A robotics institute needs a humanoid robot torso on a fixed pedestal, for its own manipulation experiments and those of partner laboratories. It is to have two seven-axis arms with five-finger hands, a neck of two axes and a turning waist, so that motions recorded from people carry over to it.

The institute's staff build and repair it themselves. They want to take off an arm with hand tools, and to change a joint without calibrating the whole robot again. People stand beside it and sometimes lead its arms by hand. It must obey a two-channel emergency stop and keep its posture when power fails. Its head should show where it looks, speak, listen, and see both hands at work. No cable may hang outside the arms.

| Need | Target or limit |
|---|---|
| Volume | 50 a year |
| Parts and manufacture | below EUR 45,000 each |
| Payload | 2 kg in each hand, in any posture |
| Reach, shoulder to tool flange | at least 500 mm |
| Arm joint speed | at least 150 degrees/s |
| Fingertip force | at least 7 N |
| Mass | at most 42 kg |
| Height above the bench, arms lowered | at most 1,100 mm |
| Width, upper arms at its sides | at most 600 mm |
| Gap where links fold together, hands excepted | at least 25 mm, for a finger |
| Supply | 48 V DC, 400 W in normal work, 25 A at most |
| Surroundings | dry laboratory, 10 to 35 °C |
| Tool flange | ISO 9409-1-31.5-4-M5 |
| Bench | four M10 bolts from below on 120 x 90 mm; two 8 mm pins 120 mm apart |

---

**What two kilograms at arm's length asks**

I set 266 mm from shoulder to elbow, 222 mm to the wrist and 68 mm to the tool flange, which gives 556 mm of reach. The load sits in the palm, 80 mm further on.

With the arm stretched out level, the load asks 2 × 9.81 × 0.636 = 12.5 N m of the shoulder. The arm below its shoulder fork, estimated at 5.9 kg with its centre 0.35 m out, adds 20 N m. That makes about 33 N m.

At the elbow the load asks 2 × 9.81 × 0.37 = 7.3 N m. About 3.9 kg of forearm and hand, centred 0.17 m out, adds 6.5 N m, so the elbow holds 13.8 N m. The twist of the upper arm sees the same when the elbow is bent. The wrist needs about 4 N m.

**One joint in three sizes**

Seventeen joints carry most of the cost, so they share one layout: frameless motor, 101:1 strain wave reducer, crossed roller bearing, spring-applied brake, two encoders and a drive board round a hollow shaft.

| Joints | Largest need, N m | Average / peak, N m | Motor × 101, N m | Brake × 101, N m |
|---|---|---|---|---|
| Shoulder (two axes), waist | 33 | 51 / 70 | 86 | 63 |
| Arm twist, elbow | 13.8 | 14 / 36 | 40 | 32 |
| Forearm, wrist, neck | 4 | 8.9 / 11 | 19 | 15 |

The motor column is before gear losses. One large size throughout would be simpler, but the modules weigh about 1.1, 0.7 and 0.4 kg. Twelve heavier ones would add 8 × 0.7 + 4 × 0.4 = 7.2 kg and take a 37 kg robot past 42 kg. The small size at the elbow fails on torque.

Housings, brake carriers and flanges are turned from 6061, with the seats that must run true cut in one chucking. The two larger sizes share bearings and encoders. I leave out joint torque sensors for cost, so contact force has to be judged from motor current. Contact tests must show how fast the arms may move beside people. A dowel in each case and one or two in each output carry the zero into the links, so a changed module needs no new calibration of the arm.

**Forks at shoulder, elbow and hand**

A link hung on one side of a module would put all its bending into one crossed roller bearing. Instead the module at each of these places sits in a barrel between two ears, and a 25 × 32 × 4 mm ball bearing carries the idle ear. Forks, barrels and forearms are investment cast in A356, because their pockets and flowing outsides would waste much material if milled from solid. Seats are machined, and raw faces stand 0.7 mm back from them.

The upper arm is a turned 6061 tube. Between its deck and the elbow's flange it measures 82 mm outside and 73 mm inside, a section modulus of 20,100 mm³. The shoulder's peak of 70 N m gives 3.5 MPa there, so strength doesn't set its diameter.

**Two wrist axes through one point**

Only one module fits where the wrist axes cross. A second one outside the prong would reach 34 + 64 = 98 mm from the centre, where the forearm now ends at 53.5 mm. I put it across the forearm, 80 mm back, and drive the wrist by a belt inside one prong.

With 28 teeth of 5 mm the pitch diameter is 44.6 mm, so 11 N m pulls 11 / 0.02228 = 494 N. The belt is rated at 800 N. Two jack screws push the motor's slide until each span carries 250 N, which just keeps both spans taut at peak torque. When that module is changed, the belt has to go back on the same teeth, or the wrist's zero is off by 360 / 28 = 12.9 degrees.

**Shoulders within 600 mm, crown below 1,100 mm**

The first shoulder module lies inside the chest. The robot is then 530 mm wide over the elbow caps; with those modules standing on the outside of their seats, each arm would lie 65.5 mm further out and the width would be 661 mm. Waist and neck modules hang below their seats for the same reason. Standing on them, they would raise the crown from 1,000 to 1,115 mm.

**A frame that carries and covers that don't**

Two steel cheeks, 6.35 mm thick, are welded to a 12.7 mm base plate and braced by an apron. A milled deck takes the waist. In the torso two aluminium plates, 78 mm apart, hold milled blocks for shoulders and neck. Dowels set the blocks, so nothing is reamed together there.

The peak torque of both shoulders alone tips the base with 140 N m. Taken over the 113 mm from the plate's front edge to the rear bolts, that is 1.2 kN on two M10 bolts. The swing of raised arms adds to that, but one M10 bolt of class 8.8 holds over 20 kN.

Another 28 different pieces, nearly all of them covers, have mostly curved or hollow shapes. At 50 robots a year a mould for each can't pay, so they are sintered in PA12, mostly with 3 mm walls. The chest front is one broad, even wall, so it is formed from ABS sheet in a hollow tool that gives its face.

**Fingers on pushrods**

Each hand holds six bought linear actuators: one per finger, one to bend the thumb and one to swing it. Their screws lock themselves, so a grip survives a power cut. A 200 N push on a lever of 4.9 to 6.5 mm gives about 1.0 to 1.3 N m at the knuckle. A laser-cut link bends the middle joint along with it, which leaves roughly 7 to 10 N at the very tip. Phalanges are cast and reamed, and the tips are silicone.

**A head that sees the hands**

Two small screens behind a dark visor show the eyes. A voice module at the back speaks and listens. The depth camera looks 20 degrees down. With 30 degrees of nod and half its 58 degree field, it sees to 79 degrees down.

**Wires, stop and heat**

The arms' wires cross the joints through the hollow shafts, and the belt-driven wrist axis through a bored trunnion, so none hangs outside. Each arm has four fused pairs, because a single pair would overload the 6.5 A plugs. The controller holds the drives below 20 A, within the supply's 25 A.

The stop button opens both channels of a safety relay. Two contactors in series cut joint power and the brakes close, while the computer stays on. Holding 63, 32 and 15 N m against 33, 13.8 and 4, the brakes keep the posture. The release button only signals the controller, which then carries the arms' weight while they are led by hand. With the drives dead, a trapped person has to force the elbow's brake and lift the loaded forearm: (32 + 13.8) / 0.222 = 206 N at the wrist, plus gear friction. Someone pinned may not manage that, so a helper must always be within call, and whether one helper can free a person has to be tried before release; if not, the brakes need a separately fed release.

The 40 W computer has a 28 m³/h fan. At free flow the air warms by 40 / (1,206 × 0.0078) = 4.3 K.

**Building it and taking an arm off**

Modules are built and tested on the bench, then the pedestal, the torso frame and the covers follow. Arms are built from the wrist upward, and each module's leads are threaded ahead of it. A finished arm slides over a 60 mm hub, held by four M5 screws and fed by one plug. Two M8 nuts behind the back panel take lifting rings.

**Verdict**

- Volume: met by the choice of processes; no piece made for it is injection moulded.
- Cost: not costed. Three module sizes, sintered covers and no torque sensors serve it, but all parts must be priced before release.
- Payload: to be tested. By estimated masses the elbow holds it with almost no margin at its average torque, and its peak is left for acceleration. If weighing shows more than 14 N m, forearm or hand must get lighter. The fingers' grip on 2 kg has to be tried too.
- Reach: met, 556 mm against 500.
- Joint speed: to be tested; set at 180 degrees/s, or 3,030 rpm at the motor.
- Fingertip force: missed with the finger fully bent. The 7 N there is before friction, so a longer crank or a stronger actuator is needed. The actuator's 200 N needs the supplier's confirmation; half of it would miss the target in any posture.
- Mass: met by estimate, 37 kg against 42.
- Height and width: met, about 1,010 mm with the head tilted back, and 530 mm, against 1,100 and 600.
- Finger gap: missed. The elbow keeps 25 mm only up to 105 degrees of its 120, so work beside people must stay below that. Even there the edge of its fork, 48 mm from the axis, stands only 48 × sin 36° − 16 = 12 mm from the elbow's 32 mm stem. The chin also closes on the collar, and the hand's bracket passes close to the forearm's prongs. Rolled 15 degrees inward, the arm can close on the flank: the elbow moves 266 × sin 15° = 69 mm, across a gap of about 57 mm. The elbow needs a fixed stop at 105 degrees, and the shoulder roll one that leaves 25 mm; the chin must be reshaped to leave 25 mm, and the elbow's crook and the wrist closed off with soft gaiters, which may cost travel.
- Supply: 48 V met; 400 W and 25 A to be tested.
- Surroundings: to be tested. The joints have no ingress protection.
- Tool flange and bench pattern: met, with four M5 on 31.5 mm round a 20 mm pilot, and four M10 on 120 × 90 mm with 8 mm pin holes 120 mm apart.

Further weak spots stay open. No joint has a hard stop, and each needs one: forced round with the drives dead, it could tear its wires. The fingers have about 3 mm of play at the tip. The hand's 8 V converter suits movements of seconds, not minutes of full current, so it must switch itself off when hot. With the head turned beyond 20 degrees, its nod has to stay within 25. Straight hanging arms would reach about 90 mm below the bench top, so over a wide bench the elbows stay bent. Until it is bolted down, the robot stands safely only with its arms swung back. It must hang from the hoist until its four bolts are tight, and travel bolted to a pallet.

**What comes next**

None of these changes is in the model that follows.

1. Draw the joints' stops, the new chin, the stronger finger drive and the gaiters for elbow and wrist; release waits for all of them.
2. Price all parts, run the contact tests and those still open in the verdict, try how a helper frees someone, and protect the hand's converter, also before release.
3. Order the pallet before the first delivery; release needn't wait for it.

design.py (build123d, millimetres) builds the pieces and their assembly, and ends with product, the parts list, where each made piece names the folder of its shop programs. Its other words: bodies: what moves as one, the first standing still; joins: how the copies of a body hold; joints: a tree, each at 0 in the pose drawn; loops: pins that close a linkage; couples: gears, screws, belts and cables; cables: drawn only; order: each copy with the way it comes from, and how far; show: about six seconds of the product at work; stands: false if it is held, hung or bolted down; mounted: what a wall, door or bench holds; yearly: how many are made in a year; spec: the ratings, loads, sizes and flows of such a product; drives: what moves each axis; tools: tool points with their payload. Part 1 of 5:

FILE: design.py
"""Humanoid torso on a pedestal: two seven-axis arms, two five-finger hands, a neck of two axes and a waist."""

import math
from bisect import bisect
from collections import defaultdict, namedtuple
from dataclasses import dataclass
from functools import cache
from itertools import accumulate

from build123d import *


LEFT, RIGHT = 1, -1
SIDES = {LEFT: "Left", RIGHT: "Right"}

# ---- Axes and pose
WAIST_Z = 386  # output face of the waist module
SHOULDER_X, SHOULDER_Z = 210, 662
UPPER_ARM, FOREARM, ELBOW_FOLD = 266, 222, 120
NECK_Y, NECK_Z, NOD_Z = -11, 733, 838  # output face of the yaw module and height of the pitch axis
# The joints have no stops: the controller keeps each within its range, and the links apart where two ranges meet
ARM_AXES = (  # name, axis with the arm hanging, drop from the axis before, range on the left arm
    ("shoulder pitch", (-1, 0, 0), 0, (-170, 170)),
    ("shoulder roll", (0, -1, 0), 0, (-15, 150)),
    ("arm twist", (0, 0, 1), 0, (-170, 170)),
    ("elbow", (-1, 0, 0), UPPER_ARM, (-15, ELBOW_FOLD)),
    ("forearm twist", (0, 0, 1), 0, (-170, 170)),
    ("wrist pitch", (0, -1, 0), FOREARM, (-90, 90)),
    ("wrist yaw", (-1, 0, 0), 0, (-60, 60)))
ARM_POSE = {LEFT: (-13, 17, -15, 105, -10, -1, 0), RIGHT: (16, 21, -1, 87, 88, -5, -3)}
KNUCKLE_POSE = {LEFT: (6, 10, 12, 10, 30), RIGHT: (19, 20, 34, 39, 43)}  # index, middle, ring, little finger, thumb
THUMB_POSE = {LEFT: 70, RIGHT: 77}

# ---- Fits and standard threads
PILOT_PLAY, DOWELLED_PLAY, SLIDING_PLAY, PIN_PLAY = 0.03, 0.08, 0.12, 0.03
PRINTED_PLAY = 0.2
KNURL, KNURL_L = 0.08, 2.4  # The knurl of a pin is drawn plain, at its mean diameter
GLUE_GAP, BOND_GAP = 0.05, 0.15  # the second takes up the free side of a formed sheet
PRESS, BEARING_PRESS = 0.02, 0.01
BEARING_BOND = 0.02  # play of an H7 seat, which retaining compound fills
SEAM = 0.6  # between covers
WALL = 3  # of covers
EDGE, LEAD_IN = 0.3, 0.4  # lead-in chamfers, turned and milled
PITCH = {1.6: 0.35, 2: 0.4, 2.5: 0.45, 3: 0.5, 4: 0.7, 5: 0.8, 8: 1.25, 10: 1.5}
TAP_DRILL = {1.6: 1.25, 2: 1.6, 2.5: 2.05, 3: 2.5, 4: 3.3, 5: 4.2, 10: 8.5}
CLEARANCE = {1.6: 2, 2: 2.4, 2.5: 2.9, 3: 3.4, 4: 4.5, 5: 5.5}
CAP_HEAD = {1.6: 3, 2: 3.8, 2.5: 4.5, 3: 5.5, 4: 7, 5: 8.5}  # ISO 4762
BUTTON_HEAD = {3: 5.7, 4: 7.6}  # ISO 7380
SUNK_HEAD = 2.24  # ISO 10642, times the thread
TAPPING, TAPPING_PILOT, TAPPING_LENGTH = 2.9, 2.3, 9.5
FINE_TAPPING, FINE_PILOT = 2.2, 1.8
# A module's zero is stored in its board on the test bench, with the dowels of its case and its output in a gauge; they carry it into the links
DOWEL, DOWEL_GRIP = 3, 2.5  # An output's dowel passes the flange and goes this far into the reducer's race.
CASE_DOWEL, CASE_DOWEL_ANGLE, FRAME_DOWEL = (2.5, 8), 125, (4, 12)
DOWEL_SLIP, DOWEL_SLOT = 0.07, 1  # Of each pair of the frame's dowels one slides into a round hole, the other into a slot along their line


# ---- Joint modules. The output looks along +z; the flange seats on z = 0.
@dataclass(frozen=True)
class Module:
    size: int
    flange_d: float
    body_d: float
    bore: float  # free for cables
    screw: float  # mounting thread
    screws: int
    screw_length: float
    plate: float  # thickness of the motor housing's flange
    ring: float  # and of the crossed roller bearing's outer ring
    gear_l: float  # of the reducer, from its race to the end of its bearing boss
    race_z: float  # face of the inner race
    face: float  # face of the output flange
    out_d: float
    out_screws: int
    out_length: float
    clamp: float  # thickness of the next link under the output screws
    journal: float
    bearing_d: float
    rotor_seat: float
    gap_d: float  # bore of the stator
    stack: float
    winding: float
    brake_d: float
    brake_h: float
    rated: float  # N m at the output
    peak: float
    motor_torque: float
    brake_torque: float
    socket: float  # angle of the drive board's outer socket
    lane: float  # and of the nearest gap between two mounting screws

    can_d = property(lambda m: m.body_d - 2 * CAN_WALL)
    mount_circle = property(lambda m: (m.flange_d + m.body_d) / 2)
    out_circle = property(lambda m: m.out_d - 8)
    ring_z = property(lambda m: m.plate + m.ring)
    tube_d = property(lambda m: m.bore + 2)
    tube_bore = property(lambda m: m.bore + 2 * LINER_WALL)
    hub_d = property(lambda m: m.bore + 9)
    boss_d = property(lambda m: m.bearing_d + 3)  # The bosses of both bearings reach in under the motor's end windings.
    front_z = property(lambda m: m.race_z - m.gear_l)  # end of the reducer's boss
    gear_z = property(lambda m: m.front_z + m.winding)  # and its back
    stack_z = property(lambda m: m.front_z - MOTOR_GAP)
    back_z = property(lambda m: m.stack_z - m.stack - MOTOR_GAP)  # end of the carrier's boss
    carrier_z = property(lambda m: m.back_z - m.winding)
    can_end = property(lambda m: m.carrier_z - CARRIER_SPIGOT)
    brake_z = property(lambda m: m.back_z - BEARING_WALL - 0.5)
    brake_end = property(lambda m: m.brake_z - m.brake_h)
    hexagon = property(lambda m: m.journal - 1.8)  # across the flats that drive the brake's disc
    encoder_z = property(lambda m: m.brake_end - ENCODER_GAP)
    board_z = property(lambda m: m.encoder_z - ENCODER_H - ENCODER_GAP - READ_HEAD[2])
    cover_z = property(lambda m: m.board_z - BOARD_T)
    rear = property(lambda m: m.cover_z - BOARD_ROOM - COVER_T)
    board_d = property(lambda m: m.body_d - 0.4)
    board_hole = property(lambda m: m.tube_d + 5)
    post_circle = property(lambda m: m.board_d - POST_W)
    ear_gap = property(lambda m: (m.face - m.rear + 6) / 2)  # half the room between the ears of a fork


CAN_WALL, BEARING_WALL, BEARING_W, CARRIER_SPIGOT, MOTOR_GAP = 2, 5, 4, 8, 0.5
ENCODER_H, ENCODER_HUB, ENCODER_WEB, ENCODER_GAP, READ_HEAD = 2.3, 2.5, 0.6, 0.4, (7.2, 8, 1.6)
BOARD_T, BOARD_ROOM, COVER_T, COVER_SLOT, BUSH_L = 1.2, 3.2, 1.4, 8, 1.7
POST_W, POST_ANGLES, CARRIER_SCREW_ANGLES, BRAKE_SCREW_ANGLES = 6, (60, 180, 300), (30, 150, 270), (90, 270)
POST_SEAT = (4.4, 2.3)  # DIN 974-1 counterbore for M2
BOARD_RIM, BOARD_LAND, BOARD_RELIEF, RELIEF_R = 1.5, 5, 0.8, 2  # A drive board lies on its carrier's rim and on a land round each screw
LEAD_SLOT, LINER_WALL, FELT_T, FELT_GRIP, BRAKE_THREAD, BRAKE_SCREW_AT = 3.2, 0.25, 1.5, 0.8, 4, 11
BORE_SOCKET, BRAKE_LEADS = 120, 30  # angles of a drive board's inner socket and of the brake's leads
THERMISTOR_SOCKET = (4.2, 6.8)  # from the board's edge and from the middle of the leads' slot
RATIO = 101
M11 = Module(11, 52, 42, 7, 2.5, 4, 16, 4, 6.5, 21, 11.5, 14.5, 38, 4, 12, 4, 15, 21, 17, 25, 9, 3, 31, 14, 8.9, 11, 0.19, 0.15, 240, 270)
M14 = Module(14, 62, 50, 12, 3, 6, 20, 4.5, 8, 28.5, 13, 17, 46, 6, 16, 6, 20, 27, 23, 31, 12, 3.5, 39, 14, 14, 36, 0.4, 0.32, 240, 240)
M17 = Module(17, 72, 60, 12, 3, 8, 20, 5, 9.5, 32.5, 15.5, 19.5, 55, 8, 16, 6, 20, 27, 28, 38, 17, 4, 48, 14.5, 51, 70, 0.85, 0.62, 225, 225)
MODULES = (M11, M14, M17)
# How far a module is turned in its link, so that its outer socket looks toward its lead
A1_TURN, A5_TURN, A6_TURN = {LEFT: -90, RIGHT: 0}, 90, -90
BARREL_TURN = {17: {LEFT: 135, RIGHT: 135}, 14: {LEFT: 120, RIGHT: 120}, 11: {LEFT: 180, RIGHT: 0}}

# ---- Arms. A fork turns about y, its driven ear is at +y and its link runs to -z.
Fork = namedtuple("Fork", "module rows floor corner cap_d cap_h cap_screws next")
# Rows: depth below the axis, half thickness, half width over the ears, corner radius
SHOULDER = Fork(M17, ((0, 45, 60, 4), (12, 43.4, 60, 4), (24, 38.8, 60, 4), (38, 34.5, 60, 6), (54, 34, 58, 15), (70, 37.5, 50.5, 29),
                      (86, 40.5, 43, 39), (99, 41, 41, 41)), 57, 13, 78, 5, (45, 135, 225, 315), M14)
ELBOW = Fork(M14, ((0, 36, 51, 3), (10, 34.6, 51, 3), (20, 31.5, 51, 3), (32, 29.5, 51, 7), (43, 30.5, 48, 16), (54, 32, 41.5, 26),
                   (64, 33, 34.5, 33)), 37.5, 7, 65, 4, (45, 135, 225, 315), M11)
WRIST = Fork(M11, ((0, 30, 43, 2.5), (9, 28.6, 43, 2.5), (19, 23.5, 43, 2.5), (31, 18, 42.5, 4), (44, 22, 39, 12), (54, 31.5, 36, 29),
                   (60, 35, 35, 35), (68, 35, 35, 35)), 59.5, 3, 54, 3, (45, 135, 225, 315), None)
WRIST_NECK = ((30, 35.7), (52, 29.5))  # depth and half width of the slot where the hand bracket's necks lean in
FOREARM_ROWS = ((0, 28, 53.5, 4), (30, 29.5, 53.5, 4.5), (60, 33, 53.5, 7), (82, 34.5, 53.5, 10), (104, 35, 53.5, 16), (124, 35, 47, 25),
                (142, 34, 39.5, 31), (157.4, 33, 34.5, 33))
CAST_RELIEF = 0.7  # raw faces stand back from machined ones
CAP_WALL, CAP_SLOPE, CAP_SEAT, CAP_SCREW_INSET = 1.6, 5, 0.4, 2.9
BARREL_D = {17: 83, 14: 70, 11: 59}
RIB_W = 8
IDLER_BORE, IDLER_OD, IDLER_FLANGE, IDLER_CIRCLE, IDLER_T = 25, 32, 42, 34, 2.5  # ball bearing 6705
IDLER_SEAT, IDLER_JOURNAL, IDLER_PILOT = IDLER_OD - PRESS, IDLER_BORE - BEARING_PRESS, 26  # the outer ring is pressed, the inner one slides
CABLE_HOLE = {17: 8, 14: 7, 11: 6}
CABLE_GROOVE = {17: 10, 14: 8}
CABLE_WINDOW = {17: (30, 37.5), 14: (25, 31)}  # from and to, below the axis
CABLE_WAY = {17: ((29.5, -80), (55.5, -24)), 14: ((32.5, -53), (50, -20)), 11: ((31.3, -42), (42, -12))}  # (y, z) of its ends
HAND_LEAD_GROOVE = (6.6, 32.6, -63.2, 5.5)  # in the hand bracket's neck and floor, out of the prongs' sweep: width, back, floor and bend
A1_FACE = 138  # from the middle of the torso
HUB_D, HUB_L, HUB_SCREW_AT, STEM_D, STEM_BLEND = 60, 27, 19, 70, 6
ARM_PLUG_D, ARM_PLUG_GRIP, ARM_PLUG_Z = 20, 15.6, (14, HUB_L, 39)  # The socket's foot, its mouth at the hub's face, and the plug's end
PLUG_ROOM = (23, -24, 14.5)  # for the plug and a turn of its lead in the shoulder housing: half width, from and to along the barrel
A3_FACE, A5_FACE = 82.6, 53  # below the shoulder and the elbow
ARM_D, ARM_WALL, ARM_DECK = 82, 3, 12
ARM_LIP = (64, 36)  # the upper arm ends this far above the elbow, in front and behind
LIP_NOTCH = 84  # diameter of the notch in its lip, about the axis of the folded forearm; it leaves a finger's 25 mm up to 105 degrees
GUARD_T, GUARD_INSET = 4, 7.5  # of the guard that closes its mouth
ARM_STRIP, ARM_STRIP_TAPER = (25, 82, 2.5), 14  # width, length and height of the raised strip on its inner side
ELBOW_STEM_D, ELBOW_STEM_BORE, ELBOW_FLANGE_Z, ELBOW_FLANGE_T = 32, 22, 100, 9
TIE_CIRCLE, TIE_SCREW, CLOCKING_Z = 68, 70, ELBOW_FLANGE_Z - ELBOW_FLANGE_T / 2  # a countersunk screw behind clocks the upper arm
PULLEY_TEETH, BELT_PITCH, BELT_LENGTH, BELT_W, BELT_BACK = 28, 5, 300, 9, 1.8  # 5MGT
PULLEY_D = round(PULLEY_TEETH * BELT_PITCH / math.pi - 1.14, 2)
PULLEY_GROOVE, PULLEY_DEPTH = 3.4, 2.2  # round-bottomed grooves for the belt's curved teeth
PULLEY_FLANGE = 0.7
A6_OFFSET = (BELT_LENGTH - PULLEY_TEETH * BELT_PITCH) / 2  # from the wrist
A6_FACE = 40
# The sixth module stands on a slide. Once the belt is on, two jack screws in the crotch are turned with a short hex key until each span pulls 250 N
# and rings at 570 Hz, so that neither goes slack at the peak torque; then the slide is clamped
SLIDE, SLIDE_T, SLIDE_TRAVEL, SLIDE_POCKET, SLIDE_ROUND = (47, 59), 6.35, 1.2, (60.4, 55.6), 8
JACK_SCREW, JACK_THREAD, JACK_X, JACK_Y, JACK_WALL = (4, 8), 5, 17.5, 22.6, 25  # Their wall stands this far from the module's axis
SLIDE_SCREWS = tuple((sx * 16, sy * 26.5) for sx in (1, -1) for sy in (1, -1))  # Their heads pass beside the belt.
PRONG_GAP, PRONG_WALL, PRONG_SEAM, PRONG_ROOM, PRONG_POCKET = 36, 5, 46.5, 51.9, 25
CROTCH_DEPTH, CROTCH_ROUND = 53.5, 22
CORING, CORING_X, CORING_Z = (18, 18, 4), 13, -109  # Two pockets under each prong cover core out the forearm's swelling
PRONG_SCREWS = ((-11, 50.2, 23.7), (11, 50.2, 23.7), (0, 49.8, -112))  # where their heads bear
# Small screws close the threads for cable clips, on both sides of the forearm and round the hand bracket's collar.
FOREARM_STUD, FOREARM_STUD_LEAN, COLLAR_STUD_Z = (32.7, 12, -149), 13, -63.5
PLUG_T = 2  # of the lids over a fork's screws
# In-line connectors part the harness between the joints; they are slim enough to pass the bores and the forks' drillings
LEAD_W, LEAD_H, LEAD_SOCKET_L, LEAD_PLUG_L, LEAD_NOSE = {4: 5.2, 6: 7.4}, 4.6, 11, 8, 5  # the width goes by the number of poles
EAR_LEADS, EAR_LOOP = {17: (6, 12), 14: (4, 8)}, (3.6, 18, 14, 4.7)  # under a cap: poles and depth below the axis; the slack's start, width, length and height
TAIL_LEAD = {14: 18, 11: 14.5}  # on a module's rear cover, this far from its axis
CROSS_FACE, CROSS_BOSS, CROSS_PILOT, CROSS_CIRCLE, TRUNNION_BORE = 34, 30, 12, 18, 8.5
ISO_CIRCLE, ISO_PILOT, ISO_PIN = 31.5, 20, 5  # ISO 9409-1-31.5-4-M5
HAND_Z = WRIST.rows[-1][0]

# ---- Hands. The flange lies on z = 0, the fingers point to -z, the back of the left hand looks to +x.
ADAPTER_D, ADAPTER_T = 62, 10
# Rows of a skin: z, half width, front, back, fullness. The palm's are drawn with the back of the hand to +y.
PALM_ROWS = ((-93, 45.5, -11, 18, 5), (-84, 46.5, -14, 19, 4.6), (-68, 47.5, -20, 22, 3.6), (-48, 46, -26, 26, 2.9), (-30, 39.5, -30, 30, 2.3),
             (-17, 34.5, -33, 33, 2), (-10, 34.5, -34.5, 34.5, 2))
PALM_WALL, CUFF_D, CUFF_L, BULKHEAD_Z, PALM_SPLIT = 2.4, 69, 12, -16, 6
KNUCKLES = ((-33.8, 109, -5), (-11.3, 111, 0), (11.3, 109, 5), (33.8, 105, 10))  # y, distance from the flange, splay
KNUCKLE_X = 2
FINGER_W, FINGER_LOW, FINGER_TOP, FINGER_ROUND, BASE_TOP = 15, -7, 10, 4.5, 12.7
PROXIMAL, MIDDLE, TIP, TIP_BEND = 30, 26, 28, 12
TONGUE_W, FINGER_PLAY, LINK_SLOT, LINK_T, PIN = 9, 0.3, 2.4, 1.52, 2
LINK_R, LINK_ANGLE, CRANK_R, CRANK_ANGLE, FLEX = 5.5, 50, 6.5, 130, 80
ACTUATOR_EYE, ACTUATOR_L, ACTUATOR_W, ACTUATOR_N, ACTUATOR_SPEED = (-54, 5.4), 36, 9, 200, 8
ACTUATOR_SPAN, CHANNEL = (-10, 4.2), (-5.5, 11.1)  # the case about its rod, with the motor under the screw, and its room in the finger's base
BASE_TAIL, BASE_SCREW = -58, -63
LUG_X, LUG_D, LUG_H, LUG_CLAMP = -27, 7, 3.5, 3.4  # A screw from the palm's side goes into a lug near each knuckle and takes the grip
NAIL_HOLES = (2.5, 1.5, -3, 3.2)  # the pair behind each fingertip: diameter, depth, distance from the seam and from the middle
TENON, TENON_L, TIP_PIN = (9, 7), 19, 4  # the soft fingertip is pinned on it
KNUCKLE_GROOVES = (-21.5, 0, 21)
THUMB_HUB, THUMB_Z, THUMB_T, THUMB_REACH, THUMB_TILT, THUMB_SWING = (-12, -24), -28, 15, 28, 36, 80
SWING_EYE, HUB_PIN, PALM_PIN_L, PALM_PIN_PROUD = (-7, 29.2), 3, 30, 5.5  # These two pins are drawn with pliers once the hand is off

# ---- Pedestal
HIP_Y, HIP_Z, HIP_R, HIP_LEAN = -23, 208, 78, (29, 26.5)  # lean of the front and the rear edge
THIGH_X, THIGH_INSET, THIGH_TOP, PELVIS_TOP = 106.5, 4, 136, 332
PELVIS_ROWS = ((146, 105, -104, 74, 5), (220, 105, -114, 82, 5), (290, 105, -120, 84, 5), (330, 104.5, -116, 80, 4.5), (362, 102, -104, 72, 4),
               (379.5, 98, -95, 65, 3.6))
# A lid closes the pelvis and a floor the torso, 3 mm apart, so that the waist opens no hole as it turns
LID_HOLE, FLOOR, FLOOR_ROUND, FLOOR_Y, FLOOR_T = 76, (192, 154), 54, -15, 2.28
FLOOR_SCREWS = tuple((sx * 46, sy * 14) for sx in (1, -1) for sy in (1, -1))
BUCKLE = ((150, 50, -116), (161, 53, -128), (274, 52, -140), (284, 52, -135), (306, 50, -112))  # z, half width, front of the block
BUCKLE_FLANK = 40  # degrees
RUMP_Y, RUMP_R, RUMP_X = 58, 79, 95
THIGH_LEDGES = ((12, 84), (48, 80))  # height and half width
THIGH_CREST = ((56, 6), (38, 32), (18, 37), (24, 82))  # stands on the upper ledge: half width and height along the thigh
LIGHT_WINDOW, LIGHT_SOCKET = ((80, 38.5), (135, 38.5), (118, 72), (72, 72)), (97, 56)  # under each hip panel, where its light is plugged
PANEL_STEPS = ((0, 0), (5, 0), (15.5, 6))  # height over the thigh, inset
PANEL_RECESS = ((4, 30), (15.5, 17))
PANEL_SCREWS = ((-82, 240), (-52, 122), (140, 10))
PEDESTAL_SCREWS = {"pelvis front": ((-52, 235), (-50, 175)), "pelvis back": ((18, 228), (40, 165)),
                   "thigh front": ((-10, 100), (32, 30)), "thigh back": ((75, 100), (112, 30)), "waist front": ((-28, 345),), "waist back": ((14, 345),)}
PELVIS_SPLIT = -10
STRIP_T, STRIP_W, FRONT_STRIP, SIDE_STRIP, SIDE_STRIP_AT = 2, 8, (96, 268), 188, 135  # the front one's length and height
BASE_T, BASE_X, BASE_Y, BASE_BOLTS = 12.7, 96, (14, 150), (120, 90)  # four M10 bolts come up through the bench
BASE_PIN = 8  # Two pins in the bench, a round and a diamond one, find the base plate's place as it is lowered
PLATE_T, CHEEK_X, BLOCK_T, DECK_Y = 6.35, 82, 12, 42
DECK_Z = WAIST_Z - M17.face
CHEEK = ((BASE_Y[0] + 2, BASE_T), (BASE_Y[1] - 4, BASE_T), (58, 185), (DECK_Y, 260), (DECK_Y, DECK_Z), (-DECK_Y, DECK_Z), (-76, 245), (-76, 180))
CHEEK_TAB = (80, 10)  # lies against the floor of a notch in the base plate
APRON, APRON_T, APRON_START = (2 * CHEEK_X + PLATE_T, 145), 4.76, 20  # braces the cheeks along their front edges

# ---- Torso
TORSO_ROWS = ((385, 97, -93, 63, 3.5), (430, 102, -100, 66, 3.5), (500, 116, -108, 74, 3.5), (580, 135, -117, 84, 3.5), (650, 147, -112, 84, 3.5),
              (690, 144, -96, 74, 3.4), (710, 134, -76, 62, 3), (727, 90, -64, 48, 2.5), (743, 60, -61, 41, 2.1), (753, 48, -59, 37, 2))
CHEST_EDGE = ((72, 370), (78, 430), (88, 578), (117, 632), (125, 680), (126.5, 716), (126.5, 760))
NECKLINE = ((44, 689), (66, 702), (80, 727), (80, 760))
PANEL_TILT = -17  # as a hip panel stands in the printer
STRAP_END, BACK_X, BACK_TOP = -16, 86, 708
SOCKET_D, SOCKET_X = 87, 150
RING_D, RING_Z, NECK_D, NECK_TOP = 97, (751, 763), 88, 811
SPINE_Y = 39  # half the room between the spine plates
A1_SEAT, NECK_SEAT = A1_FACE - M17.face, NECK_Z - M11.face
SPINE = ((52, WAIST_Z - 1), (74, 420), (74, 530), (A1_SEAT, 615), (A1_SEAT, 691), (60, 695), (31, 706), (31, NECK_SEAT))
WAIST_BLOCK, NECK_BLOCK_W, SHOULDER_BLOCK = (104, 16), 62, (-46, 39, 12)  # width and height; foot, top and chamfer
CHEST_BOSSES, CHEST_PAD = ((64, 450), (74, 618), (-74, 618), (-64, 450)), 24  # The driver's way to them passes beside the arms' leads and clips
BACK_BOSSES = ((-48, 420), (48, 420), (-48, 640), (48, 640))
# Under the back panel two steel nuts take M8 swivel hoist rings. For transport both arms are swung 35 degrees back, where the brakes hold them:
# the robot then hangs upright, and stands on its base plate until it is bolted
HOIST_NUTS, HOIST_THREAD, HOIST_HOLE, HOIST_NUT = ((-62, 656), (62, 656)), 8, 10.5, (12.7, 5.5, 2.2)  # the nut's diameter, height and shank
FLANK_TABS, COLLAR_TAB = ((65, 490), (76, 592)), (42, 684)
COMPUTER, COMPUTER_Z, CONTROLLER, CONTROLLER_Z = (110, 110, 52), 545, (84, 56, 30), 450
FUSES_Z, CLIP_X, CLIP_Z = 498, 60, (480, 606)

# ---- Head, in coordinates that have the neck's axis at y = NECK_Y
HEAD_ROWS = ((786, 34, -102, -36, 3), (800, 56, -111, -4, 3.2), (820, 69, -117, 32, 3.3), (850, 76, -120, 56, 3.4), (900, 79, -121, 62, 3.4),
             (945, 79, -120, 66, 3.4), (964, 73, -115, 52, 3.1), (981, 58, -103, 26, 2.7), (994, 34, -74, 0, 2.3), (1000, 9, -42, -20, 2))
FACE_Y, FACE_R, FACE_WALL, VISOR_T = -101, 220, 4.5, 2
VISOR, VISOR_Z, VISOR_ROUND = (134, 150), 871, (38, 52)  # corner radii above and below
BROW, BROW_Z = (96, 22), 962
EYE, EYE_X, EYE_Z = (18, 33), 30, 889
EYE_PANEL, EYE_T, EYE_BEZEL = (19.4, 36.3), 1.6, 1.3  # a 1.47 inch display lies behind each opening
LENS_X, LENS_D, LENS_BARREL = 25, 9, (7, 6.4)  # The lenses end just behind the window's face, which leaves their whole field free.
EAR, EAR_AT, EAR_X = (112, 46), (-18, 890), 73
HEAD_SPLIT, NOD = 16, 30
HEAD_SCREWS = ((-48, 848), (48, 848), (-48, 940), (48, 940))
NOD_SEAT, POST_T, FOOT_D, FOOT_T = 22, 8, 83, 9
BRACKET_T, BRACKET_Y, BRACKET_Z, BRACKET_BOSSES = 3.42, -65.5, (830, 957.5), ((-38, 840), (-24, 938), (24, 938))
BRACKET_PEG = (24, 840)  # The pitch module lies behind it, so no screw could be driven there
BRACKET_RELIEF = (36, 8, 5)  # width, height and corner of the notch in its lower edge, which passes the neck's sleeve as the head looks down
DISPLAY, CAMERA = (64, 60, 12), (66, 18, 19)
CAMERA_TILT, CAMERA_TAB, CAMERA_AT = 20, (60, 18), 13  # The camera looks down at the hands from a tab bent off the bracket


# ======== Helpers

def polar(r, angle, z=0.0):
    return Vector(r * math.cos(math.radians(angle)), r * math.sin(math.radians(angle)), z)


def bolt_circle(d, count, z=0.0):
    """Evenly spaced points that straddle the x axis, which leaves it free for the cables."""
    return [polar(d / 2, (k + 0.5) * 360 / count, z) for k in range(count)]


def chamfered(profile):
    """The corners (radius, z) of a profile of (diameter, z) or (diameter, z, chamfer)."""
    points, out = [Vector(p[0] / 2, p[1]) for p in profile], []
    for k, (p, row) in enumerate(zip(points, profile)):
        ways = [(q - p).normalized() * row[2] for q in (points[k - 1], points[(k + 1) % len(points)])] if len(row) > 2 else [Vector()]
        out += [(round((p + w).X, 4), round((p + w).Y, 4)) for w in ways]
    return out


def half_section(profile):
    return Face(Wire.make_polygon([(r, 0, z) for r, z in chamfered(profile)]))


def ring_profile(inner, outer, z0, z1, edge=EDGE):
    return [(inner, z1, edge), (outer, z1, edge), (outer, z0, edge), (inner, z0, edge)]


def rod(d, start, end):
    start, end = Vector(start), Vector(end)
    return Solid.make_cylinder(d / 2, (end - start).length, Plane(start, z_dir=end - start))


def slab(x=(-600, 600), y=(-600, 600), z=(-600, 1200)):
    (x0, x1), (y0, y1), (z0, z1) = sorted(x), sorted(y), sorted(z)
    return Solid.make_box(x1 - x0, y1 - y0, z1 - z0, Plane((x0, y0, z0)))


def outline(points, radius=0.0):
    """A polygon in the xy plane; radius rounds all corners, or each by its own."""
    radii = radius if isinstance(radius, (list, tuple)) else [radius] * len(points)
    corners, stops = [Vector(*p) for p in points], []
    for k, (p, r) in enumerate(zip(corners, radii)):
        u, v = ((q - p).normalized() for q in (corners[k - 1], corners[(k + 1) % len(corners)]))
        half = math.radians(u.get_angle(v)) / 2
        stops.append([p + u * (r / math.tan(half)), p + (u + v).normalized() * (r / math.sin(half) - r), p + v * (r / math.tan(half))] if r else [p])
    edges = []
    for here, there in zip(stops, stops[1:] + stops[:1]):
        edges += [Edge.make_three_point_arc(*here)] if len(here) > 1 else []
        edges += [Edge.make_line(here[-1], there[0])] if (here[-1] - there[0]).length > 1e-6 else []
    return Face(Wire(edges))


def rectangle(w, h, radius=0.0, at=(0, 0)):
    return outline([(at[0] + sx * w / 2, at[1] + sy * h / 2) for sx, sy in ((1, -1), (1, 1), (-1, 1), (-1, -1))], radius)


def disc(d, at=(0, 0)):
    return Face(Wire.make_circle(d / 2, Plane((*at, 0))))


def both_sides(half):
    """The points of a symmetric outline from those of its right half."""
    return [*half, *((-p[0], p[1]) for p in reversed(half))]


def along_x(face, x0, x1):
    """A prism from an outline in (y, z)."""
    return Solid.extrude(Plane.YZ.offset(x0) * face, (x1 - x0, 0, 0))


def along_y(face, y0, y1):
    """A prism from an outline in (x, z)."""
    return Solid.extrude(Plane.XZ.offset(-y0) * face, (0, y1 - y0, 0))


def along_z(face, z0, z1):
    return Solid.extrude(Plane.XY.offset(z0) * face, (0, 0, z1 - z0))


def cut(*tools):
    for tool in tools:
        add(tool, mode=Mode.SUBTRACT)


def keep(tool):
    add(tool, mode=Mode.INTERSECT)


Bore = namedtuple("Bore", "at along d depth tap thread seat sink ream slot", defaults=(0, 0, None, 0, False, None))  # slot: the way in which it is milled longer
UP, DOWN = Vector(0, 0, 1), Vector(0, 0, -1)


def tapped(at, along, d, thread, through=False):
    """A tapped hole; a blind one is drilled three pitches deeper."""
    return Bore(Vector(at), Vector(along), TAP_DRILL[d], thread + (0.2 if through else 3 * PITCH[d]), d, thread + 0.2 * through)


def passing(at, along, d, depth, seat=0.0, sunk=None):
    """A screw's clearance hole; seat: the depth of its counterbore; sunk: how far its countersunk head lies under the face."""
    return Bore(Vector(at), Vector(along), CLEARANCE[d], depth + 0.2, seat=(CAP_HEAD[d] + 0.5, seat) if seat else None,
                sink=0 if sunk is None else SUNK_HEAD * d + 2 * sunk)


def reamed(at, along, d, depth, blind=False):
    return Bore(Vector(at), Vector(along), d, depth, thread=(depth - 0.6) * blind, ream=True)


def blanked(at, along):
    """The thread of a countersunk M2 screw that holds nothing."""
    return tapped(at, along, 2, 5)._replace(sink=SUNK_HEAD * 2 + 0.6)


def lead_in(d, at, out):
    """The chamfer at the mouth of a bore."""
    cone = half_section([(0, -LEAD_IN), (d, -LEAD_IN), (d + 2 * LEAD_IN + 0.4, 0.2), (0, 0.2)])
    return Solid.revolve(cone, 360, Axis.Z).moved(Plane(Vector(at), z_dir=out).location)


def rim_chamfer(d, at, out):
    """The chamfer round the rim of a round face."""
    ring = half_section([(d - 2 * LEAD_IN - 0.4, 0.2), (d + 2, 0.2), (d + 2, -LEAD_IN - 1)])
    return Solid.revolve(ring, 360, Axis.Z).moved(Plane(Vector(at), z_dir=out).location)


def hexagon(across_flats):
    return outline([tuple(polar(across_flats / math.sqrt(3), 60 * k))[:2] for k in range(6)])


def slot_outline(hole):
    return rectangle(hole.d + DOWEL_SLOT, hole.d + PRESS, hole.d / 2)


def drill(holes):
    """Cuts holes with the points that their drills leave."""
    tools = []
    for h in holes:
        mouth = h.tap or h.d
        steps = [(h.seat[0], -0.5), (h.seat[0], h.seat[1]), (mouth, h.seat[1])] if h.seat else [(h.sink + 1, -0.5), (mouth, (h.sink - mouth) / 2)] if h.sink else [(mouth, -0.5)]
        steps += [(h.tap, h.thread), (h.d, h.thread)][:bool(h.tap) * (1 + (h.thread < h.depth))] + [(h.d, h.depth)] * (h.thread < h.depth)
        tool = Solid.revolve(half_section([(0, -0.5), *steps, (0, h.depth + 0.3 * h.d)]), 360, Axis.Z)
        tools.append(tool.moved(Plane(h.at, z_dir=h.along).location))
    add(tools, mode=Mode.SUBTRACT)
    cut(*(along_z(slot_outline(h), -0.5, h.thread).moved(Plane(h.at, h.slot, h.along).location) for h in holes if h.slot))


def moved_holes(place, holes):
    return [h._replace(at=spot(place, h.at), along=way(place, h.along)) for h in holes]


def spot(place, point):
    return (place * Location(Vector(point))).position


def way(place, direction):
    return spot(place, direction) - place.position


def even(rows, count):
    """Rows at even steps, on curves that pass through the given ones without overshooting."""
    steps = [math.hypot(b[0] - a[0], max(abs(v - u) for u, v in zip(a[1:-1], b[1:-1]))) for a, b in zip(rows, rows[1:])]
    rates = [[(v - u) / h for u, v in zip(a, b)] for a, b, h in zip(rows, rows[1:], steps)]
    slopes = [rates[0], *([2 * p * q / (p + q) if p * q > 0 else 0 for p, q in zip(a, b)] for a, b in zip(rates, rates[1:])), rates[-1]]
    run, out = [0, *accumulate(steps)], []
    for i in range(count):
        s = i * run[-1] / (count - 1)
        k = min(bisect(run, s), len(steps)) - 1
        t, h = (s - run[k]) / steps[k], steps[k]
        out.append([(1 + 2 * t) * (1 - t) ** 2 * a + t * (1 - t) ** 2 * h * p + t * t * (3 - 2 * t) * b + t * t * (t - 1) * h * q
                    for a, b, p, q in zip(rows[k], rows[k + 1], slopes[k], slopes[k + 1])])
    return out


def oval(z, half, front, back, fullness):
    """A superellipse that starts at the back."""
    bend = lambda v: math.copysign(abs(v) ** (2 / fullness), v)
    fine = [Vector(-half * bend(math.sin(t)), (front + back) / 2 + (back - front) / 2 * bend(math.cos(t)), z) for t in (k * math.pi / 400 for k in range(801))]
    run = [0, *accumulate((b - a).length for a, b in zip(fine, fine[1:]))]
    marks = [(bisect(run, s := run[-1] * k / 28) - 1, s) for k in range(28)]
    points = [fine[i] + (fine[i + 1] - fine[i]) * ((s - run[i]) / (run[i + 1] - run[i])) for i, s in marks]
    return Wire([Edge.make_spline(points, periodic=True, parameters=list(range(29)))])


@cache
def skin(rows, wall=0.0, ends=(-1, -1)):
    """A smooth body along z; with wall, the room inside it. ends: how far the room stops short of bottom and top."""
    rows = even(rows, 16)
    if wall:
        near = [(rows[max(k - 1, 0)], rows[min(k + 1, len(rows) - 1)]) for k in range(len(rows))]
        thick = lambda a, b, i: wall * min(math.hypot(1, (b[i] - a[i]) / (b[0] - a[0])), 4)
        low, high = rows[0][0] + ends[0], rows[-1][0] - ends[1]
        rows = [[r[0], r[1] - thick(a, b, 1), r[2] + thick(a, b, 2), r[3] - thick(a, b, 3), r[4]] for r, (a, b) in zip(rows, near)]
        rows = [r for r in rows if r[0] <= high]
        rows[0][0] = low
        rows[-1][0] = high if ends[1] < 0 else rows[-1][0]
    return Solid.make_loft([oval(*r) for r in rows])


def shrunk(rows, wall):
    """The rows of the room in a closed, convex skin."""
    def nearer(values, low, high):
        return [low + wall + (v - low) * (1 - 2 * wall / (high - low)) for v in values]
    z, half, front, back, fullness = zip(*rows)
    return tuple(zip(nearer(z, z[0], z[-1]), nearer(half, -max(half), max(half)), *(nearer(y, min(front), max(back)) for y in (front, back)), fullness))


@cache
def fork_body(rows):
    """A link's outer shape: rounded rectangles that flow from two round ears to a round base."""
    sections = [rectangle(2 * x, 2 * y, min(r, x - 0.2, y - 0.2)).outer_wire().moved(Pos(0, 0, -depth)) for depth, x, y, r in even(rows, 14)]
    _, x, y, r = rows[0]
    half = outline([(0, -y), (x, -y), (x, y), (0, y)], (0, r, r, 0))
    with BuildPart() as body:
        add(Solid.make_loft(sections))
        revolve(half, Axis((0, 0, 0), (0, -1, 0)), 180)
    return body.part.solid()


# ======== Standard parts

def socket(d, top):
    return along_z(outline([tuple(polar(0.45 * d, 60 * k))[:2] for k in range(6)]), top - 0.4 * d, top)


@cache
def make_cap_screw(d, length):
    with BuildPart() as screw:
        revolve(half_section([(0, d), (CAP_HEAD[d], d, d / 10), (CAP_HEAD[d], 0), (d, 0), (d, -length, d / 10), (0, -length)]), Axis.Z)
        cut(socket(d, d))
    return screw.part


@cache
def make_button_screw(d, length):
    head = BUTTON_HEAD[d]
    with BuildPart() as screw:
        revolve(half_section([(0, 0.55 * d), (0.45 * head, 0.55 * d), (head, 0.15 * d), (head, 0), (d, 0), (d, -length, d / 10), (0, -length)]), Axis.Z)
        cut(socket(0.8 * d, 0.55 * d))
    return screw.part


@cache
def make_sunk_screw(d, length):
    with BuildPart() as screw:
        revolve(half_section([(0, 0), (SUNK_HEAD * d, 0), (d, (1 - SUNK_HEAD) * d / 2), (d, -length, d / 10), (0, -length)]), Axis.Z)
        cut(socket(0.8 * d, 0))
    return screw.part


@cache
def make_set_screw(d, length):
    with BuildPart() as screw:
        revolve(half_section([(0, 0), (d, 0, d / 10), (d, -length, 0.19 * d), (0, -length)]), Axis.Z)
        cut(socket(0.64 * d, 0))
    return screw.part


@cache
def make_tapping_screw(d, length):
    with BuildPart() as screw:
        revolve(half_section([(0, 0.83 * d), (1.25 * d, 0.83 * d), (1.9 * d, 0.45 * d), (1.9 * d, 0), (d, 0), (d, 0.8 * d - length), (0.2 * d, -length), (0, -length)]), Axis.Z)
    return screw.part


@cache
def make_pin(d, length):
    with BuildPart() as pin:
        revolve(half_section([(0, length), (d, length, d / 10), (d, 0, d / 10), (0, 0)]), Axis.Z)
    return pin.part


@cache
def make_knurled_pin(d, length, proud=0):
    """The knurl lies at the end that goes in last, or under the length that stands proud for the pliers."""
    end, start = length - proud, length - proud - KNURL_L
    head = [(d, length, d / 10), (d, end), (d + KNURL, end - 0.2)] if proud else [(d + KNURL, length, d / 10)]
    with BuildPart() as pin:
        revolve(half_section([(0, length), *head, (d + KNURL, start), (d, start - 0.2), (d, 0, d / 10), (0, 0)]), Axis.Z)
    return pin.part


@cache
def make_ring(inner, outer, z0, z1, edge=EDGE):
    with BuildPart() as ring:
        revolve(half_section(ring_profile(inner, outer, z0, z1, edge)), Axis.Z)
    return ring.part


def raceway(d):
    return [(d, BEARING_W), (d, BEARING_W / 2 + 0.8), (d - 0.8, BEARING_W / 2), (d, BEARING_W / 2 - 0.8), (d, 0)]


@cache
def make_bearing_inner(bore):
    with BuildPart() as ring:
        revolve(half_section([(bore, BEARING_W, 0.25), *raceway(bore + 2.2), (bore, 0, 0.25)]), Axis.Z)
    return ring.part


@cache
def make_bearing_outer(bore, outer):
    """The outer ring with its balls and seals."""
    with BuildPart() as ring:
        revolve(half_section([(outer, BEARING_W, 0.25), *raceway(bore + 2.24), (outer, 0, 0.25)]), Axis.Z)
    return ring.part


# ======== Joint module

def case_screw_points(m, z):
    return [polar(m.mount_circle / 2, angle, z) for angle in (0, 180)]


def dowel_points(m, z):
    angle = 360 / m.out_screws * (m.out_screws // 4)
    return [polar(m.out_circle / 2, angle + turn, z) for turn in (0, 180)]


def case_dowel_point(m, z, turn=0):
    return polar(m.mount_circle / 2, CASE_DOWEL_ANGLE + turn, z)


def seat_holes(m, through=0.0, turns=(0,)):
    """The holes of a link that carries a module, in the module's coordinates: threads, and a dowel's hole for each way that it is turned."""
    screws = [tapped(p, DOWN, m.screw, through or m.screw_length - m.ring_z + 1.2, bool(through)) for p in bolt_circle(m.mount_circle, m.screws)]
    return screws + [reamed(case_dowel_point(m, 0, turn), DOWN, CASE_DOWEL[0] + PIN_PLAY, CASE_DOWEL[1] - m.plate + 1, True) for turn in sorted(set(turns))]


def output_holes(m, depth, dowels, seat=0.0):
    """The holes of a link on a module's output, about the middle of the output face."""
    screws = [passing(p + UP * depth, DOWN, 3, depth, seat) if seat else passing(p, UP, 3, depth) for p in bolt_circle(m.out_circle, m.out_screws)]
    return screws + [reamed(p, UP, DOWEL, depth + 0.2) for p in dowel_points(m, 0)[:dowels]]


@cache
def make_reducer_housing(m):
    """Outer ring of the crossed roller bearing, with the fixed flexspline, the seal's groove and the seat of the input's bearing."""
    pitch_d, race, rollers, groove = 2.54 * m.size, m.out_d + 0.2, m.ring_z - m.ring / 2, m.plate - 2.5
    floor, lip, boss, seat = m.gear_z + 1.2, m.front_z + BEARING_W, m.front_z + BEARING_WALL, m.bearing_d + BEARING_BOND
    with BuildPart() as part:
        revolve(half_section([
            (race, m.ring_z), (m.flange_d - PILOT_PLAY, m.ring_z, EDGE), (m.flange_d - PILOT_PLAY, m.plate, EDGE), (m.can_d, m.plate), (m.can_d, groove + 0.7),
            (m.can_d - 1.55, groove + 0.7), (m.can_d - 1.55, groove - 0.7), (m.can_d, groove - 0.7), (m.can_d, m.gear_z, 0.5), (m.boss_d, m.gear_z), (m.boss_d, m.front_z),
            (seat, m.front_z, EDGE), (seat, lip), (m.bearing_d - 1.6, lip), (m.bearing_d - 1.6, boss), (m.boss_d, boss), (m.boss_d, floor),
            (pitch_d - 0.8, floor), (pitch_d - 0.8, m.plate), (pitch_d, m.plate), (pitch_d, floor), (m.can_d - 4, floor), (m.can_d - 4, m.plate + 0.6), (race, m.plate + 0.6),
            (race, rollers - 1.5), (race + 3, rollers), (race, rollers + 1.5)]), Axis.Z)
        drill([passing(p, DOWN, m.screw, m.ring) for p in bolt_circle(m.mount_circle, m.screws, m.ring_z) + case_screw_points(m, m.ring_z)])
    return part.part


def race_thread(m):
    return m.race_z - m.plate - 1.8


@cache
def make_reducer_output(m):
    """Inner race with the rollers and the rigid ring."""
    pitch_d, rollers = 2.54 * m.size, m.ring_z - m.ring / 2
    with BuildPart() as part:
        revolve(half_section([
            (m.hub_d + PILOT_PLAY, m.race_z, EDGE), (m.out_d, m.race_z, EDGE), (m.out_d, rollers + 1.5), (m.out_d + 3, rollers), (m.out_d, rollers - 1.5),
            (m.out_d, m.plate + 1), (m.can_d - 4.8, m.plate + 1), (m.can_d - 4.8, m.plate - 4.5), (pitch_d + 0.1, m.plate - 4.5), (pitch_d + 0.1, m.plate + 1),
            (m.hub_d + PILOT_PLAY, m.plate + 1)]), Axis.Z)
        add([rod(3, p, p + DOWN * race_thread(m)) for p in bolt_circle(m.out_circle, m.out_screws, m.race_z)], mode=Mode.SUBTRACT)
        cut(*(rod(DOWEL + DOWELLED_PLAY, p, p + DOWN * (DOWEL_GRIP + 1)) for p in dowel_points(m, m.race_z)))
    return part.part


@cache
def make_wave_generator(m):
    cam_d, foot = 2.54 * m.size - 0.9, m.front_z + BEARING_W
    with BuildPart() as part:
        revolve(half_section([(m.journal - 0.5 - PRESS, m.plate), (cam_d, m.plate, EDGE), (cam_d, m.plate - 4.5, EDGE), (m.journal + 2, m.plate - 4.5), (m.journal + 2, foot + 0.5),
                              (m.journal - 0.5 - PRESS, foot + 0.5, EDGE)]), Axis.Z)
    return part.part


@cache
def make_o_ring(m):
    with BuildPart() as ring:
        Torus((m.can_d - 1) / 2, 0.5)
    return ring.part


def motor_housing_profile(m):
    """A tube for reducer and stator, with a ledge between them."""
    bore, ledge = m.can_d + GLUE_GAP, m.gear_z - 0.3
    return [(m.can_d - 2, ledge), (m.can_d + PILOT_PLAY, ledge), (m.can_d + PILOT_PLAY, m.plate, 0.5), (m.flange_d - PILOT_PLAY, m.plate, EDGE),
            (m.flange_d - PILOT_PLAY, 0, 0.4), (m.body_d - PILOT_PLAY, 0), (m.body_d - PILOT_PLAY, m.can_end, EDGE), (bore, m.can_end, EDGE), (bore, m.stack_z),
            (m.can_d - 2, m.stack_z)]


def carrier_screw_points(m, d):
    return [(polar(d / 2, angle, m.can_end + 3.8), polar(-1, angle)) for angle in CARRIER_SCREW_ANGLES]


def motor_housing_holes(m):
    return ([passing(p, DOWN, m.screw, m.plate) for p in bolt_circle(m.mount_circle, m.screws, m.plate)]
            + [tapped(p, DOWN, m.screw, m.plate, True) for p in case_screw_points(m, m.plate)]
            + [reamed(case_dowel_point(m, m.plate), DOWN, CASE_DOWEL[0] - PRESS, m.plate + 0.2)]
            + [passing(p, inward, 2, CAN_WALL + 0.2, sunk=0.2) for p, inward in carrier_screw_points(m, m.body_d)])


@cache
def make_motor_housing(m):
    with BuildPart() as part:
        revolve(half_section(motor_housing_profile(m)), Axis.Z)
        drill(motor_housing_holes(m))
    return part.part


@cache
def make_stator(m):
    """Lamination stack between its potted end windings."""
    top, low = m.stack_z, m.stack_z - m.stack
    with BuildPart() as part:
        revolve(half_section([(m.gap_d + 1, top + m.winding), (m.can_d - 3, top + m.winding, 0.8), (m.can_d - 3, top), (m.can_d, top, EDGE), (m.can_d, low), (m.can_d - 3, low),
                              (m.can_d - 3, low - m.winding, 0.8), (m.gap_d + 1, low - m.winding), (m.gap_d, low), (m.gap_d, top)]), Axis.Z)
    return part.part


def make_rotor(m):
    return make_ring(m.rotor_seat, m.gap_d - 1, m.stack_z - m.stack, m.stack_z)

def rotor_shaft_profile(m):
    """The magnets are bonded on its middle, in a jig that sets them off both shoulders."""
    bore, seat, tail = m.tube_d + 1, m.rotor_seat - PILOT_PLAY, m.encoder_z - ENCODER_WEB
    nose, stop, journal, hub = m.front_z + BEARING_W + 0.5, m.journal + 2, m.journal + BEARING_PRESS, hexagon_ends(m)[0]
    top, low = m.stack_z, m.stack_z - m.stack
    middle = ([(stop, m.front_z), (stop, top), (seat, top, 0.2), (seat, low, 0.2), (stop, low), (stop, m.back_z)] if seat > stop
              else [(seat, m.front_z, 0.2), (seat, m.back_z, 0.2)])
    return [(bore, m.plate, EDGE), (m.journal - 0.5, m.plate, EDGE), (m.journal - 0.5, nose), (journal, nose - 0.4), (journal, m.front_z), *middle,
            (journal, m.back_z), (journal, m.brake_z + 1),
            (m.journal - 0.1, m.brake_z + 0.7), (m.journal - 0.1, hub, 0.3), (m.journal - 2, hub), (m.journal - 2, tail, EDGE), (bore, tail, EDGE)]


def hexagon_ends(m):
    return m.encoder_z + ENCODER_HUB, m.brake_z - 1.5


@cache
def make_rotor_shaft(m):
    with BuildPart() as part:
        revolve(half_section(rotor_shaft_profile(m)), Axis.Z)
        cut(along_z((disc(2 * m.journal) - hexagon(m.hexagon)).face(), m.board_z, hexagon_ends(m)[1]))
    return part.part


def carrier_profile(m):
    """The rear bearing slides in, and the wave spring behind it preloads both. The front one is bonded in the reducer and takes the wave generator's thrust both ways."""
    seat = m.back_z - BEARING_W - 0.5
    return [(m.bearing_d, m.back_z, EDGE), (m.boss_d, m.back_z, EDGE), (m.boss_d, m.carrier_z),
            (m.can_d + 0.02, m.carrier_z, EDGE), (m.can_d + 0.02, m.can_end), (m.board_d, m.can_end, 0.2), (m.board_d, m.board_z, EDGE),
            (m.brake_d, m.board_z, EDGE), (m.brake_d, m.brake_z), (m.bearing_d - 2.4, m.brake_z), (m.bearing_d - 2.4, seat), (m.bearing_d, seat)]


def post_points(m, z):
    return [polar(m.post_circle / 2, angle, z) for angle in POST_ANGLES]


def brake_screw_points(m, d):
    return [(polar(d / 2, angle, m.brake_z - BRAKE_SCREW_AT), polar(-1, angle)) for angle in BRAKE_SCREW_ANGLES]


def carrier_holes(m):
    return ([tapped(p, UP, 2, 5.5) for p in post_points(m, m.board_z)] + [tapped(p, inward, 2, (m.can_d - m.brake_d) / 2, True) for p, inward in carrier_screw_points(m, m.can_d)]
            + [passing(p, inward, 2, (m.board_d - m.brake_d) / 2 + 0.2, sunk=0.2) for p, inward in brake_screw_points(m, m.board_d)])


def brake_lead(m, z):
    """The brake's leads lie in a groove here, clear of the encoder's rings."""
    return polar(m.brake_d / 2 + 0.6, BRAKE_LEADS, z)


def thermistor_socket(m, z):
    """A keyed JST SUR socket of two poles, whose mouth looks at the leads' slot; no other lead fits it."""
    inset, aside = THERMISTOR_SOCKET
    return Vector(m.board_d / 2 - inset, -aside, z)


def lead_slot(m):
    """The motor's leads pass the carrier and the board here."""
    return rectangle(10, LEAD_SLOT, (0, 0, 1.59, 1.59), (m.can_d / 2 + 2.6, 0))


def board_relief(m):
    """Here the carrier's face stands back from the drive board's live vias and pads."""
    land = rectangle(4 * BOARD_LAND, BOARD_LAND, RELIEF_R, (m.board_d / 2, 0))
    relief = (disc(m.board_d - 2 * BOARD_RIM) - [land.rotate(Axis.Z, angle) for angle in POST_ANGLES]).face()
    return relief.fillet_2d(RELIEF_R, [corner for corner in relief.vertices() if Vector(corner).length > m.post_circle / 2])


@cache
def make_brake_carrier(m):
    with BuildPart() as part:
        revolve(half_section(carrier_profile(m)), Axis.Z)
        cut(along_z(board_relief(m), m.board_z, m.board_z + BOARD_RELIEF))
        cut(slab(x=(lead_slot(m).bounding_box().min.X, m.flange_d), y=(-LEAD_SLOT / 2, LEAD_SLOT / 2)), rod(LEAD_SLOT, brake_lead(m, m.board_z), brake_lead(m, m.brake_end + 2)))
        drill(carrier_holes(m))
    return part.part


def make_wave_spring(m):
    """Drawn flat, as high as it is pressed"""
    return make_ring(m.bearing_d - 3, m.bearing_d - 0.5, 0, 0.5, 0.05)


@cache
def make_brake_body(m):
    """Pressure plate, armature, springs and coil."""
    top, bore = m.brake_z, m.journal + 0.6
    with BuildPart() as part:
        revolve(half_section([(bore, top), (m.brake_d - GLUE_GAP, top, 0.4), (m.brake_d - GLUE_GAP, top - m.brake_h, EDGE), (bore, top - m.brake_h), (bore, top - 4.3),
                              (m.brake_d - 4, top - 4.3), (m.brake_d - 4, top - 2.9), (bore, top - 2.9)]), Axis.Z)
        cut(*(rod(2, p, p + inward * BRAKE_THREAD) for p, inward in brake_screw_points(m, m.brake_d)))
    return part.part


@cache
def make_brake_disc(m):
    """It floats on the shaft's hexagon, so the springs clamp both of its faces."""
    with BuildPart() as part:
        revolve(half_section([(0, m.brake_z - 3), (m.brake_d - 5, m.brake_z - 3, 0.15), (m.brake_d - 5, m.brake_z - 4.2, 0.15), (0, m.brake_z - 4.2)]), Axis.Z)
        cut(along_z((hexagon(m.hexagon + 2 * PILOT_PLAY) & disc(m.journal + 0.2)).face(), m.brake_end, m.brake_z))
    return part.part


@cache
def make_motor_encoder_ring(m):
    """A steel cup; the magnetic track on its rim lies in one plane with that of the output's ring."""
    bore, inner, outer = m.journal - 2 - PRESS, m.tube_d + 13, m.tube_d + 21
    with BuildPart() as part:
        revolve(half_section([(bore, ENCODER_HUB, 0.2), (m.journal, ENCODER_HUB, 0.2), (m.journal, 0), (outer, 0, 0.2), (outer, -ENCODER_H, 0.2), (inner, -ENCODER_H, 0.2),
                              (inner, -ENCODER_WEB), (bore, -ENCODER_WEB)]), Axis.Z)
    return part.part


def make_output_encoder_ring(m):
    return make_ring(m.tube_d + GLUE_GAP, m.tube_d + 12, -ENCODER_H, -ENCODER_WEB - ENCODER_GAP, 0.15)


def read_head_x(m):
    return -m.board_hole / 2 - 0.5 - READ_HEAD[0] / 2


@cache
def make_read_head(m):
    """One Hall array under each track."""
    with BuildPart() as part:
        extrude(rectangle(*READ_HEAD[:2], 0.4, (read_head_x(m), 0)), READ_HEAD[2])
    return part.part


def tail_bush_profile(m):
    guide, seat, spigot = m.bore - 0.2, m.tube_d + 2 * PILOT_PLAY, m.board_hole - 2 * GLUE_GAP
    return [(seat, BUSH_L, EDGE), (m.board_hole + 0.8, BUSH_L), (m.board_hole + 0.8, 0), (spigot, 0), (spigot, -BOARD_T, 0.2), (guide, -BOARD_T, 0.7), (guide, -0.1), (seat, -0.1)]


@cache
def make_tail_bush(m):
    """Fixed in the drive board, it bears the cable tube's tail and keeps the wires off that turning edge."""
    with BuildPart() as part:
        revolve(half_section(tail_bush_profile(m)), Axis.Z)
    return part.part


def output_flange_profile(m):
    return [(m.tube_bore, m.face, EDGE), (m.out_d - DOWELLED_PLAY, m.face, EDGE), (m.out_d - DOWELLED_PLAY, m.race_z, EDGE), (m.hub_d, m.race_z), (m.hub_d, m.plate + FELT_T, EDGE),
            (m.tube_d + GLUE_GAP, m.plate + FELT_T, EDGE), (m.tube_d + GLUE_GAP, m.face - 2), (m.tube_bore, m.face - 2)]


def output_flange_holes(m):
    t = m.face - m.race_z
    return [passing(p, DOWN, 3, t) for p in bolt_circle(m.out_circle, m.out_screws, m.face)] + [reamed(p, DOWN, DOWEL - PRESS, t + 0.2) for p in dowel_points(m, m.face)]


@cache
def make_output_flange(m):
    with BuildPart() as part:
        revolve(half_section(output_flange_profile(m)), Axis.Z)
        drill(output_flange_holes(m))
    return part.part


def tube_ends(m):
    return m.board_z + 0.2, m.face - 2


def make_cable_tube(m):
    """Bonded into the output flange in a jig that centres its tail."""
    return make_ring(m.tube_bore, m.tube_d, *tube_ends(m), 0.2)


def make_bore_liner(m):
    """Keeps the cables off the tube and the flange."""
    return make_ring(m.bore, m.tube_bore - PILOT_PLAY, tube_ends(m)[0], m.face, 0.05)


def make_felt_ring(m):
    """Between the rotor shaft's nose and the output flange, it keeps the gear's grease from the encoders."""
    return make_ring(m.tube_d - FELT_GRIP, m.journal - 0.5, 0, FELT_T, 0.1)


@cache
def make_drive_board(m):
    """Its underside carries the read head of both encoder rings."""
    with BuildPart() as board:
        extrude(disc(m.board_d), BOARD_T)
        cut(along_z(lead_slot(m), 0, BOARD_T), rod(m.board_hole, DOWN, UP * 2), *(rod(2.2, p + DOWN, p + UP * 2) for p in post_points(m, 0)))
    return board.part


def rear_cover_profile(m):
    return ring_profile(m.board_hole + 8, m.board_d, m.rear, m.cover_z)


def cover_post(m, angle):
    return rectangle(2 * POST_W, POST_W, (0, 0, POST_W / 2 - 0.01, POST_W / 2 - 0.01), (m.board_d / 2, 0)).rotate(Axis.Z, angle)


def rear_cover_holes(m):
    return [passing(p, UP, 2, BOARD_ROOM + COVER_T)._replace(seat=POST_SEAT) for p in post_points(m, m.rear)]


@cache
def make_rear_cover(m):
    """A ring on three posts; the cables come in between them, and those that pass the board lie in its slot."""
    with BuildPart() as part:
        revolve(half_section(rear_cover_profile(m)), Axis.Z)
        cut(along_z(disc(m.flange_d), m.rear + COVER_T, m.cover_z) - [along_z(cover_post(m, angle), m.rear, 0) for angle in POST_ANGLES])
        cut(slab(x=(0, m.flange_d), y=(-COVER_SLOT / 2, COVER_SLOT / 2)).rotate(Axis.Z, m.socket))
        drill(rear_cover_holes(m))
    return part.part


# ======== Arms. A casting's function takes the stock that its seats have before they are machined.

def across(y=0.0, turn=0.0):
    """Coordinates of a module, cap or trunnion on a fork's axis: z along the axis, x up the link."""
    return Rot(0, 0, turn) * Plane((0, y, 0), x_dir=(0, 0, 1), z_dir=(0, 1, 0)).location


def barrel_seat(m):
    return across(m.ear_gap - m.face)


def ribbed_room(m, d, turns):
    """The room round a module: ribs stand in it for the mounting screws and the dowel, and the cables lie between them."""
    reach = d / 2 - m.body_d / 2 + 4
    angles = [(k + 0.5) * 360 / m.screws for k in range(m.screws)] + [CASE_DOWEL_ANGLE + turn for turn in sorted(set(turns))]
    ribs = [rectangle(reach, RIB_W, (0, 0, 2, 2), (m.body_d / 2 + 0.4 + reach / 2, 0)).rotate(Axis.Z, angle) for angle in angles]
    return (disc(d) - ribs).clean().faces().sort_by(SortBy.AREA)[-1]


def barrel_rooms(m, stock):
    """What a barrel holds, by the side on which it opens: the flange's pilot and the ribbed room; the idler bearing's lip and seat."""
    floor = m.rear - 0.5
    rooms = {"+Y": [rod(m.flange_d - 2 * stock, UP * stock, UP * (m.face + 5)), along_z(ribbed_room(m, m.flange_d - 1.8, BARREL_TURN[m.size].values()), floor, 1)],
             "-Y": [rod(IDLER_OD - 3, UP * (floor - 6), UP * (floor + 1)), rod(IDLER_SEAT - 2 * stock, UP * (floor - 6), UP * (floor - 1 - stock))]}
    return {side: [room.moved(barrel_seat(m)) for room in rooms[side]] for side in rooms}


def hollow(rooms):
    for side in rooms.values():
        cut(*side)


def barrel(m):
    d, front, back = BARREL_D[m.size], m.ear_gap - 0.8, 0.5 - m.ear_gap
    half = outline([(0, back), (d / 2, back), (d / 2, front), (0, front)], (0, 4.5, 1.5, 0))
    return Solid.revolve(half, 360, Axis.Y).rotate(Axis.Y, 90)


def barrel_holes(m):
    return moved_holes(barrel_seat(m), seat_holes(m, turns=BARREL_TURN[m.size].values()))


def barrel_lead_ins(m):
    return lead_in(m.flange_d, (0, m.ear_gap - 0.8, 0), (0, 1, 0)), lead_in(IDLER_SEAT, (0, 0.5 - m.ear_gap, 0), (0, -1, 0))


STEM_END, SOCKET_Z = SHOULDER_X - A1_FACE - 1, SHOULDER_X - A1_FACE - HUB_L


def hub_screw_points(d, z):
    return [(polar(d / 2, angle, z), polar(-1, angle)) for angle in (0, 90, 180, 270)]


def shoulder_housing_rooms(stock):
    half, back, front = PLUG_ROOM
    room = outline(both_sides([(half, back), (half, front)]), (14, 8, 8, 14))
    return barrel_rooms(M17, stock) | {"+Z": [rod(HUB_D - 2 * stock, UP * (SOCKET_Z + stock), UP * 100), along_z(room, 18, 60)]}
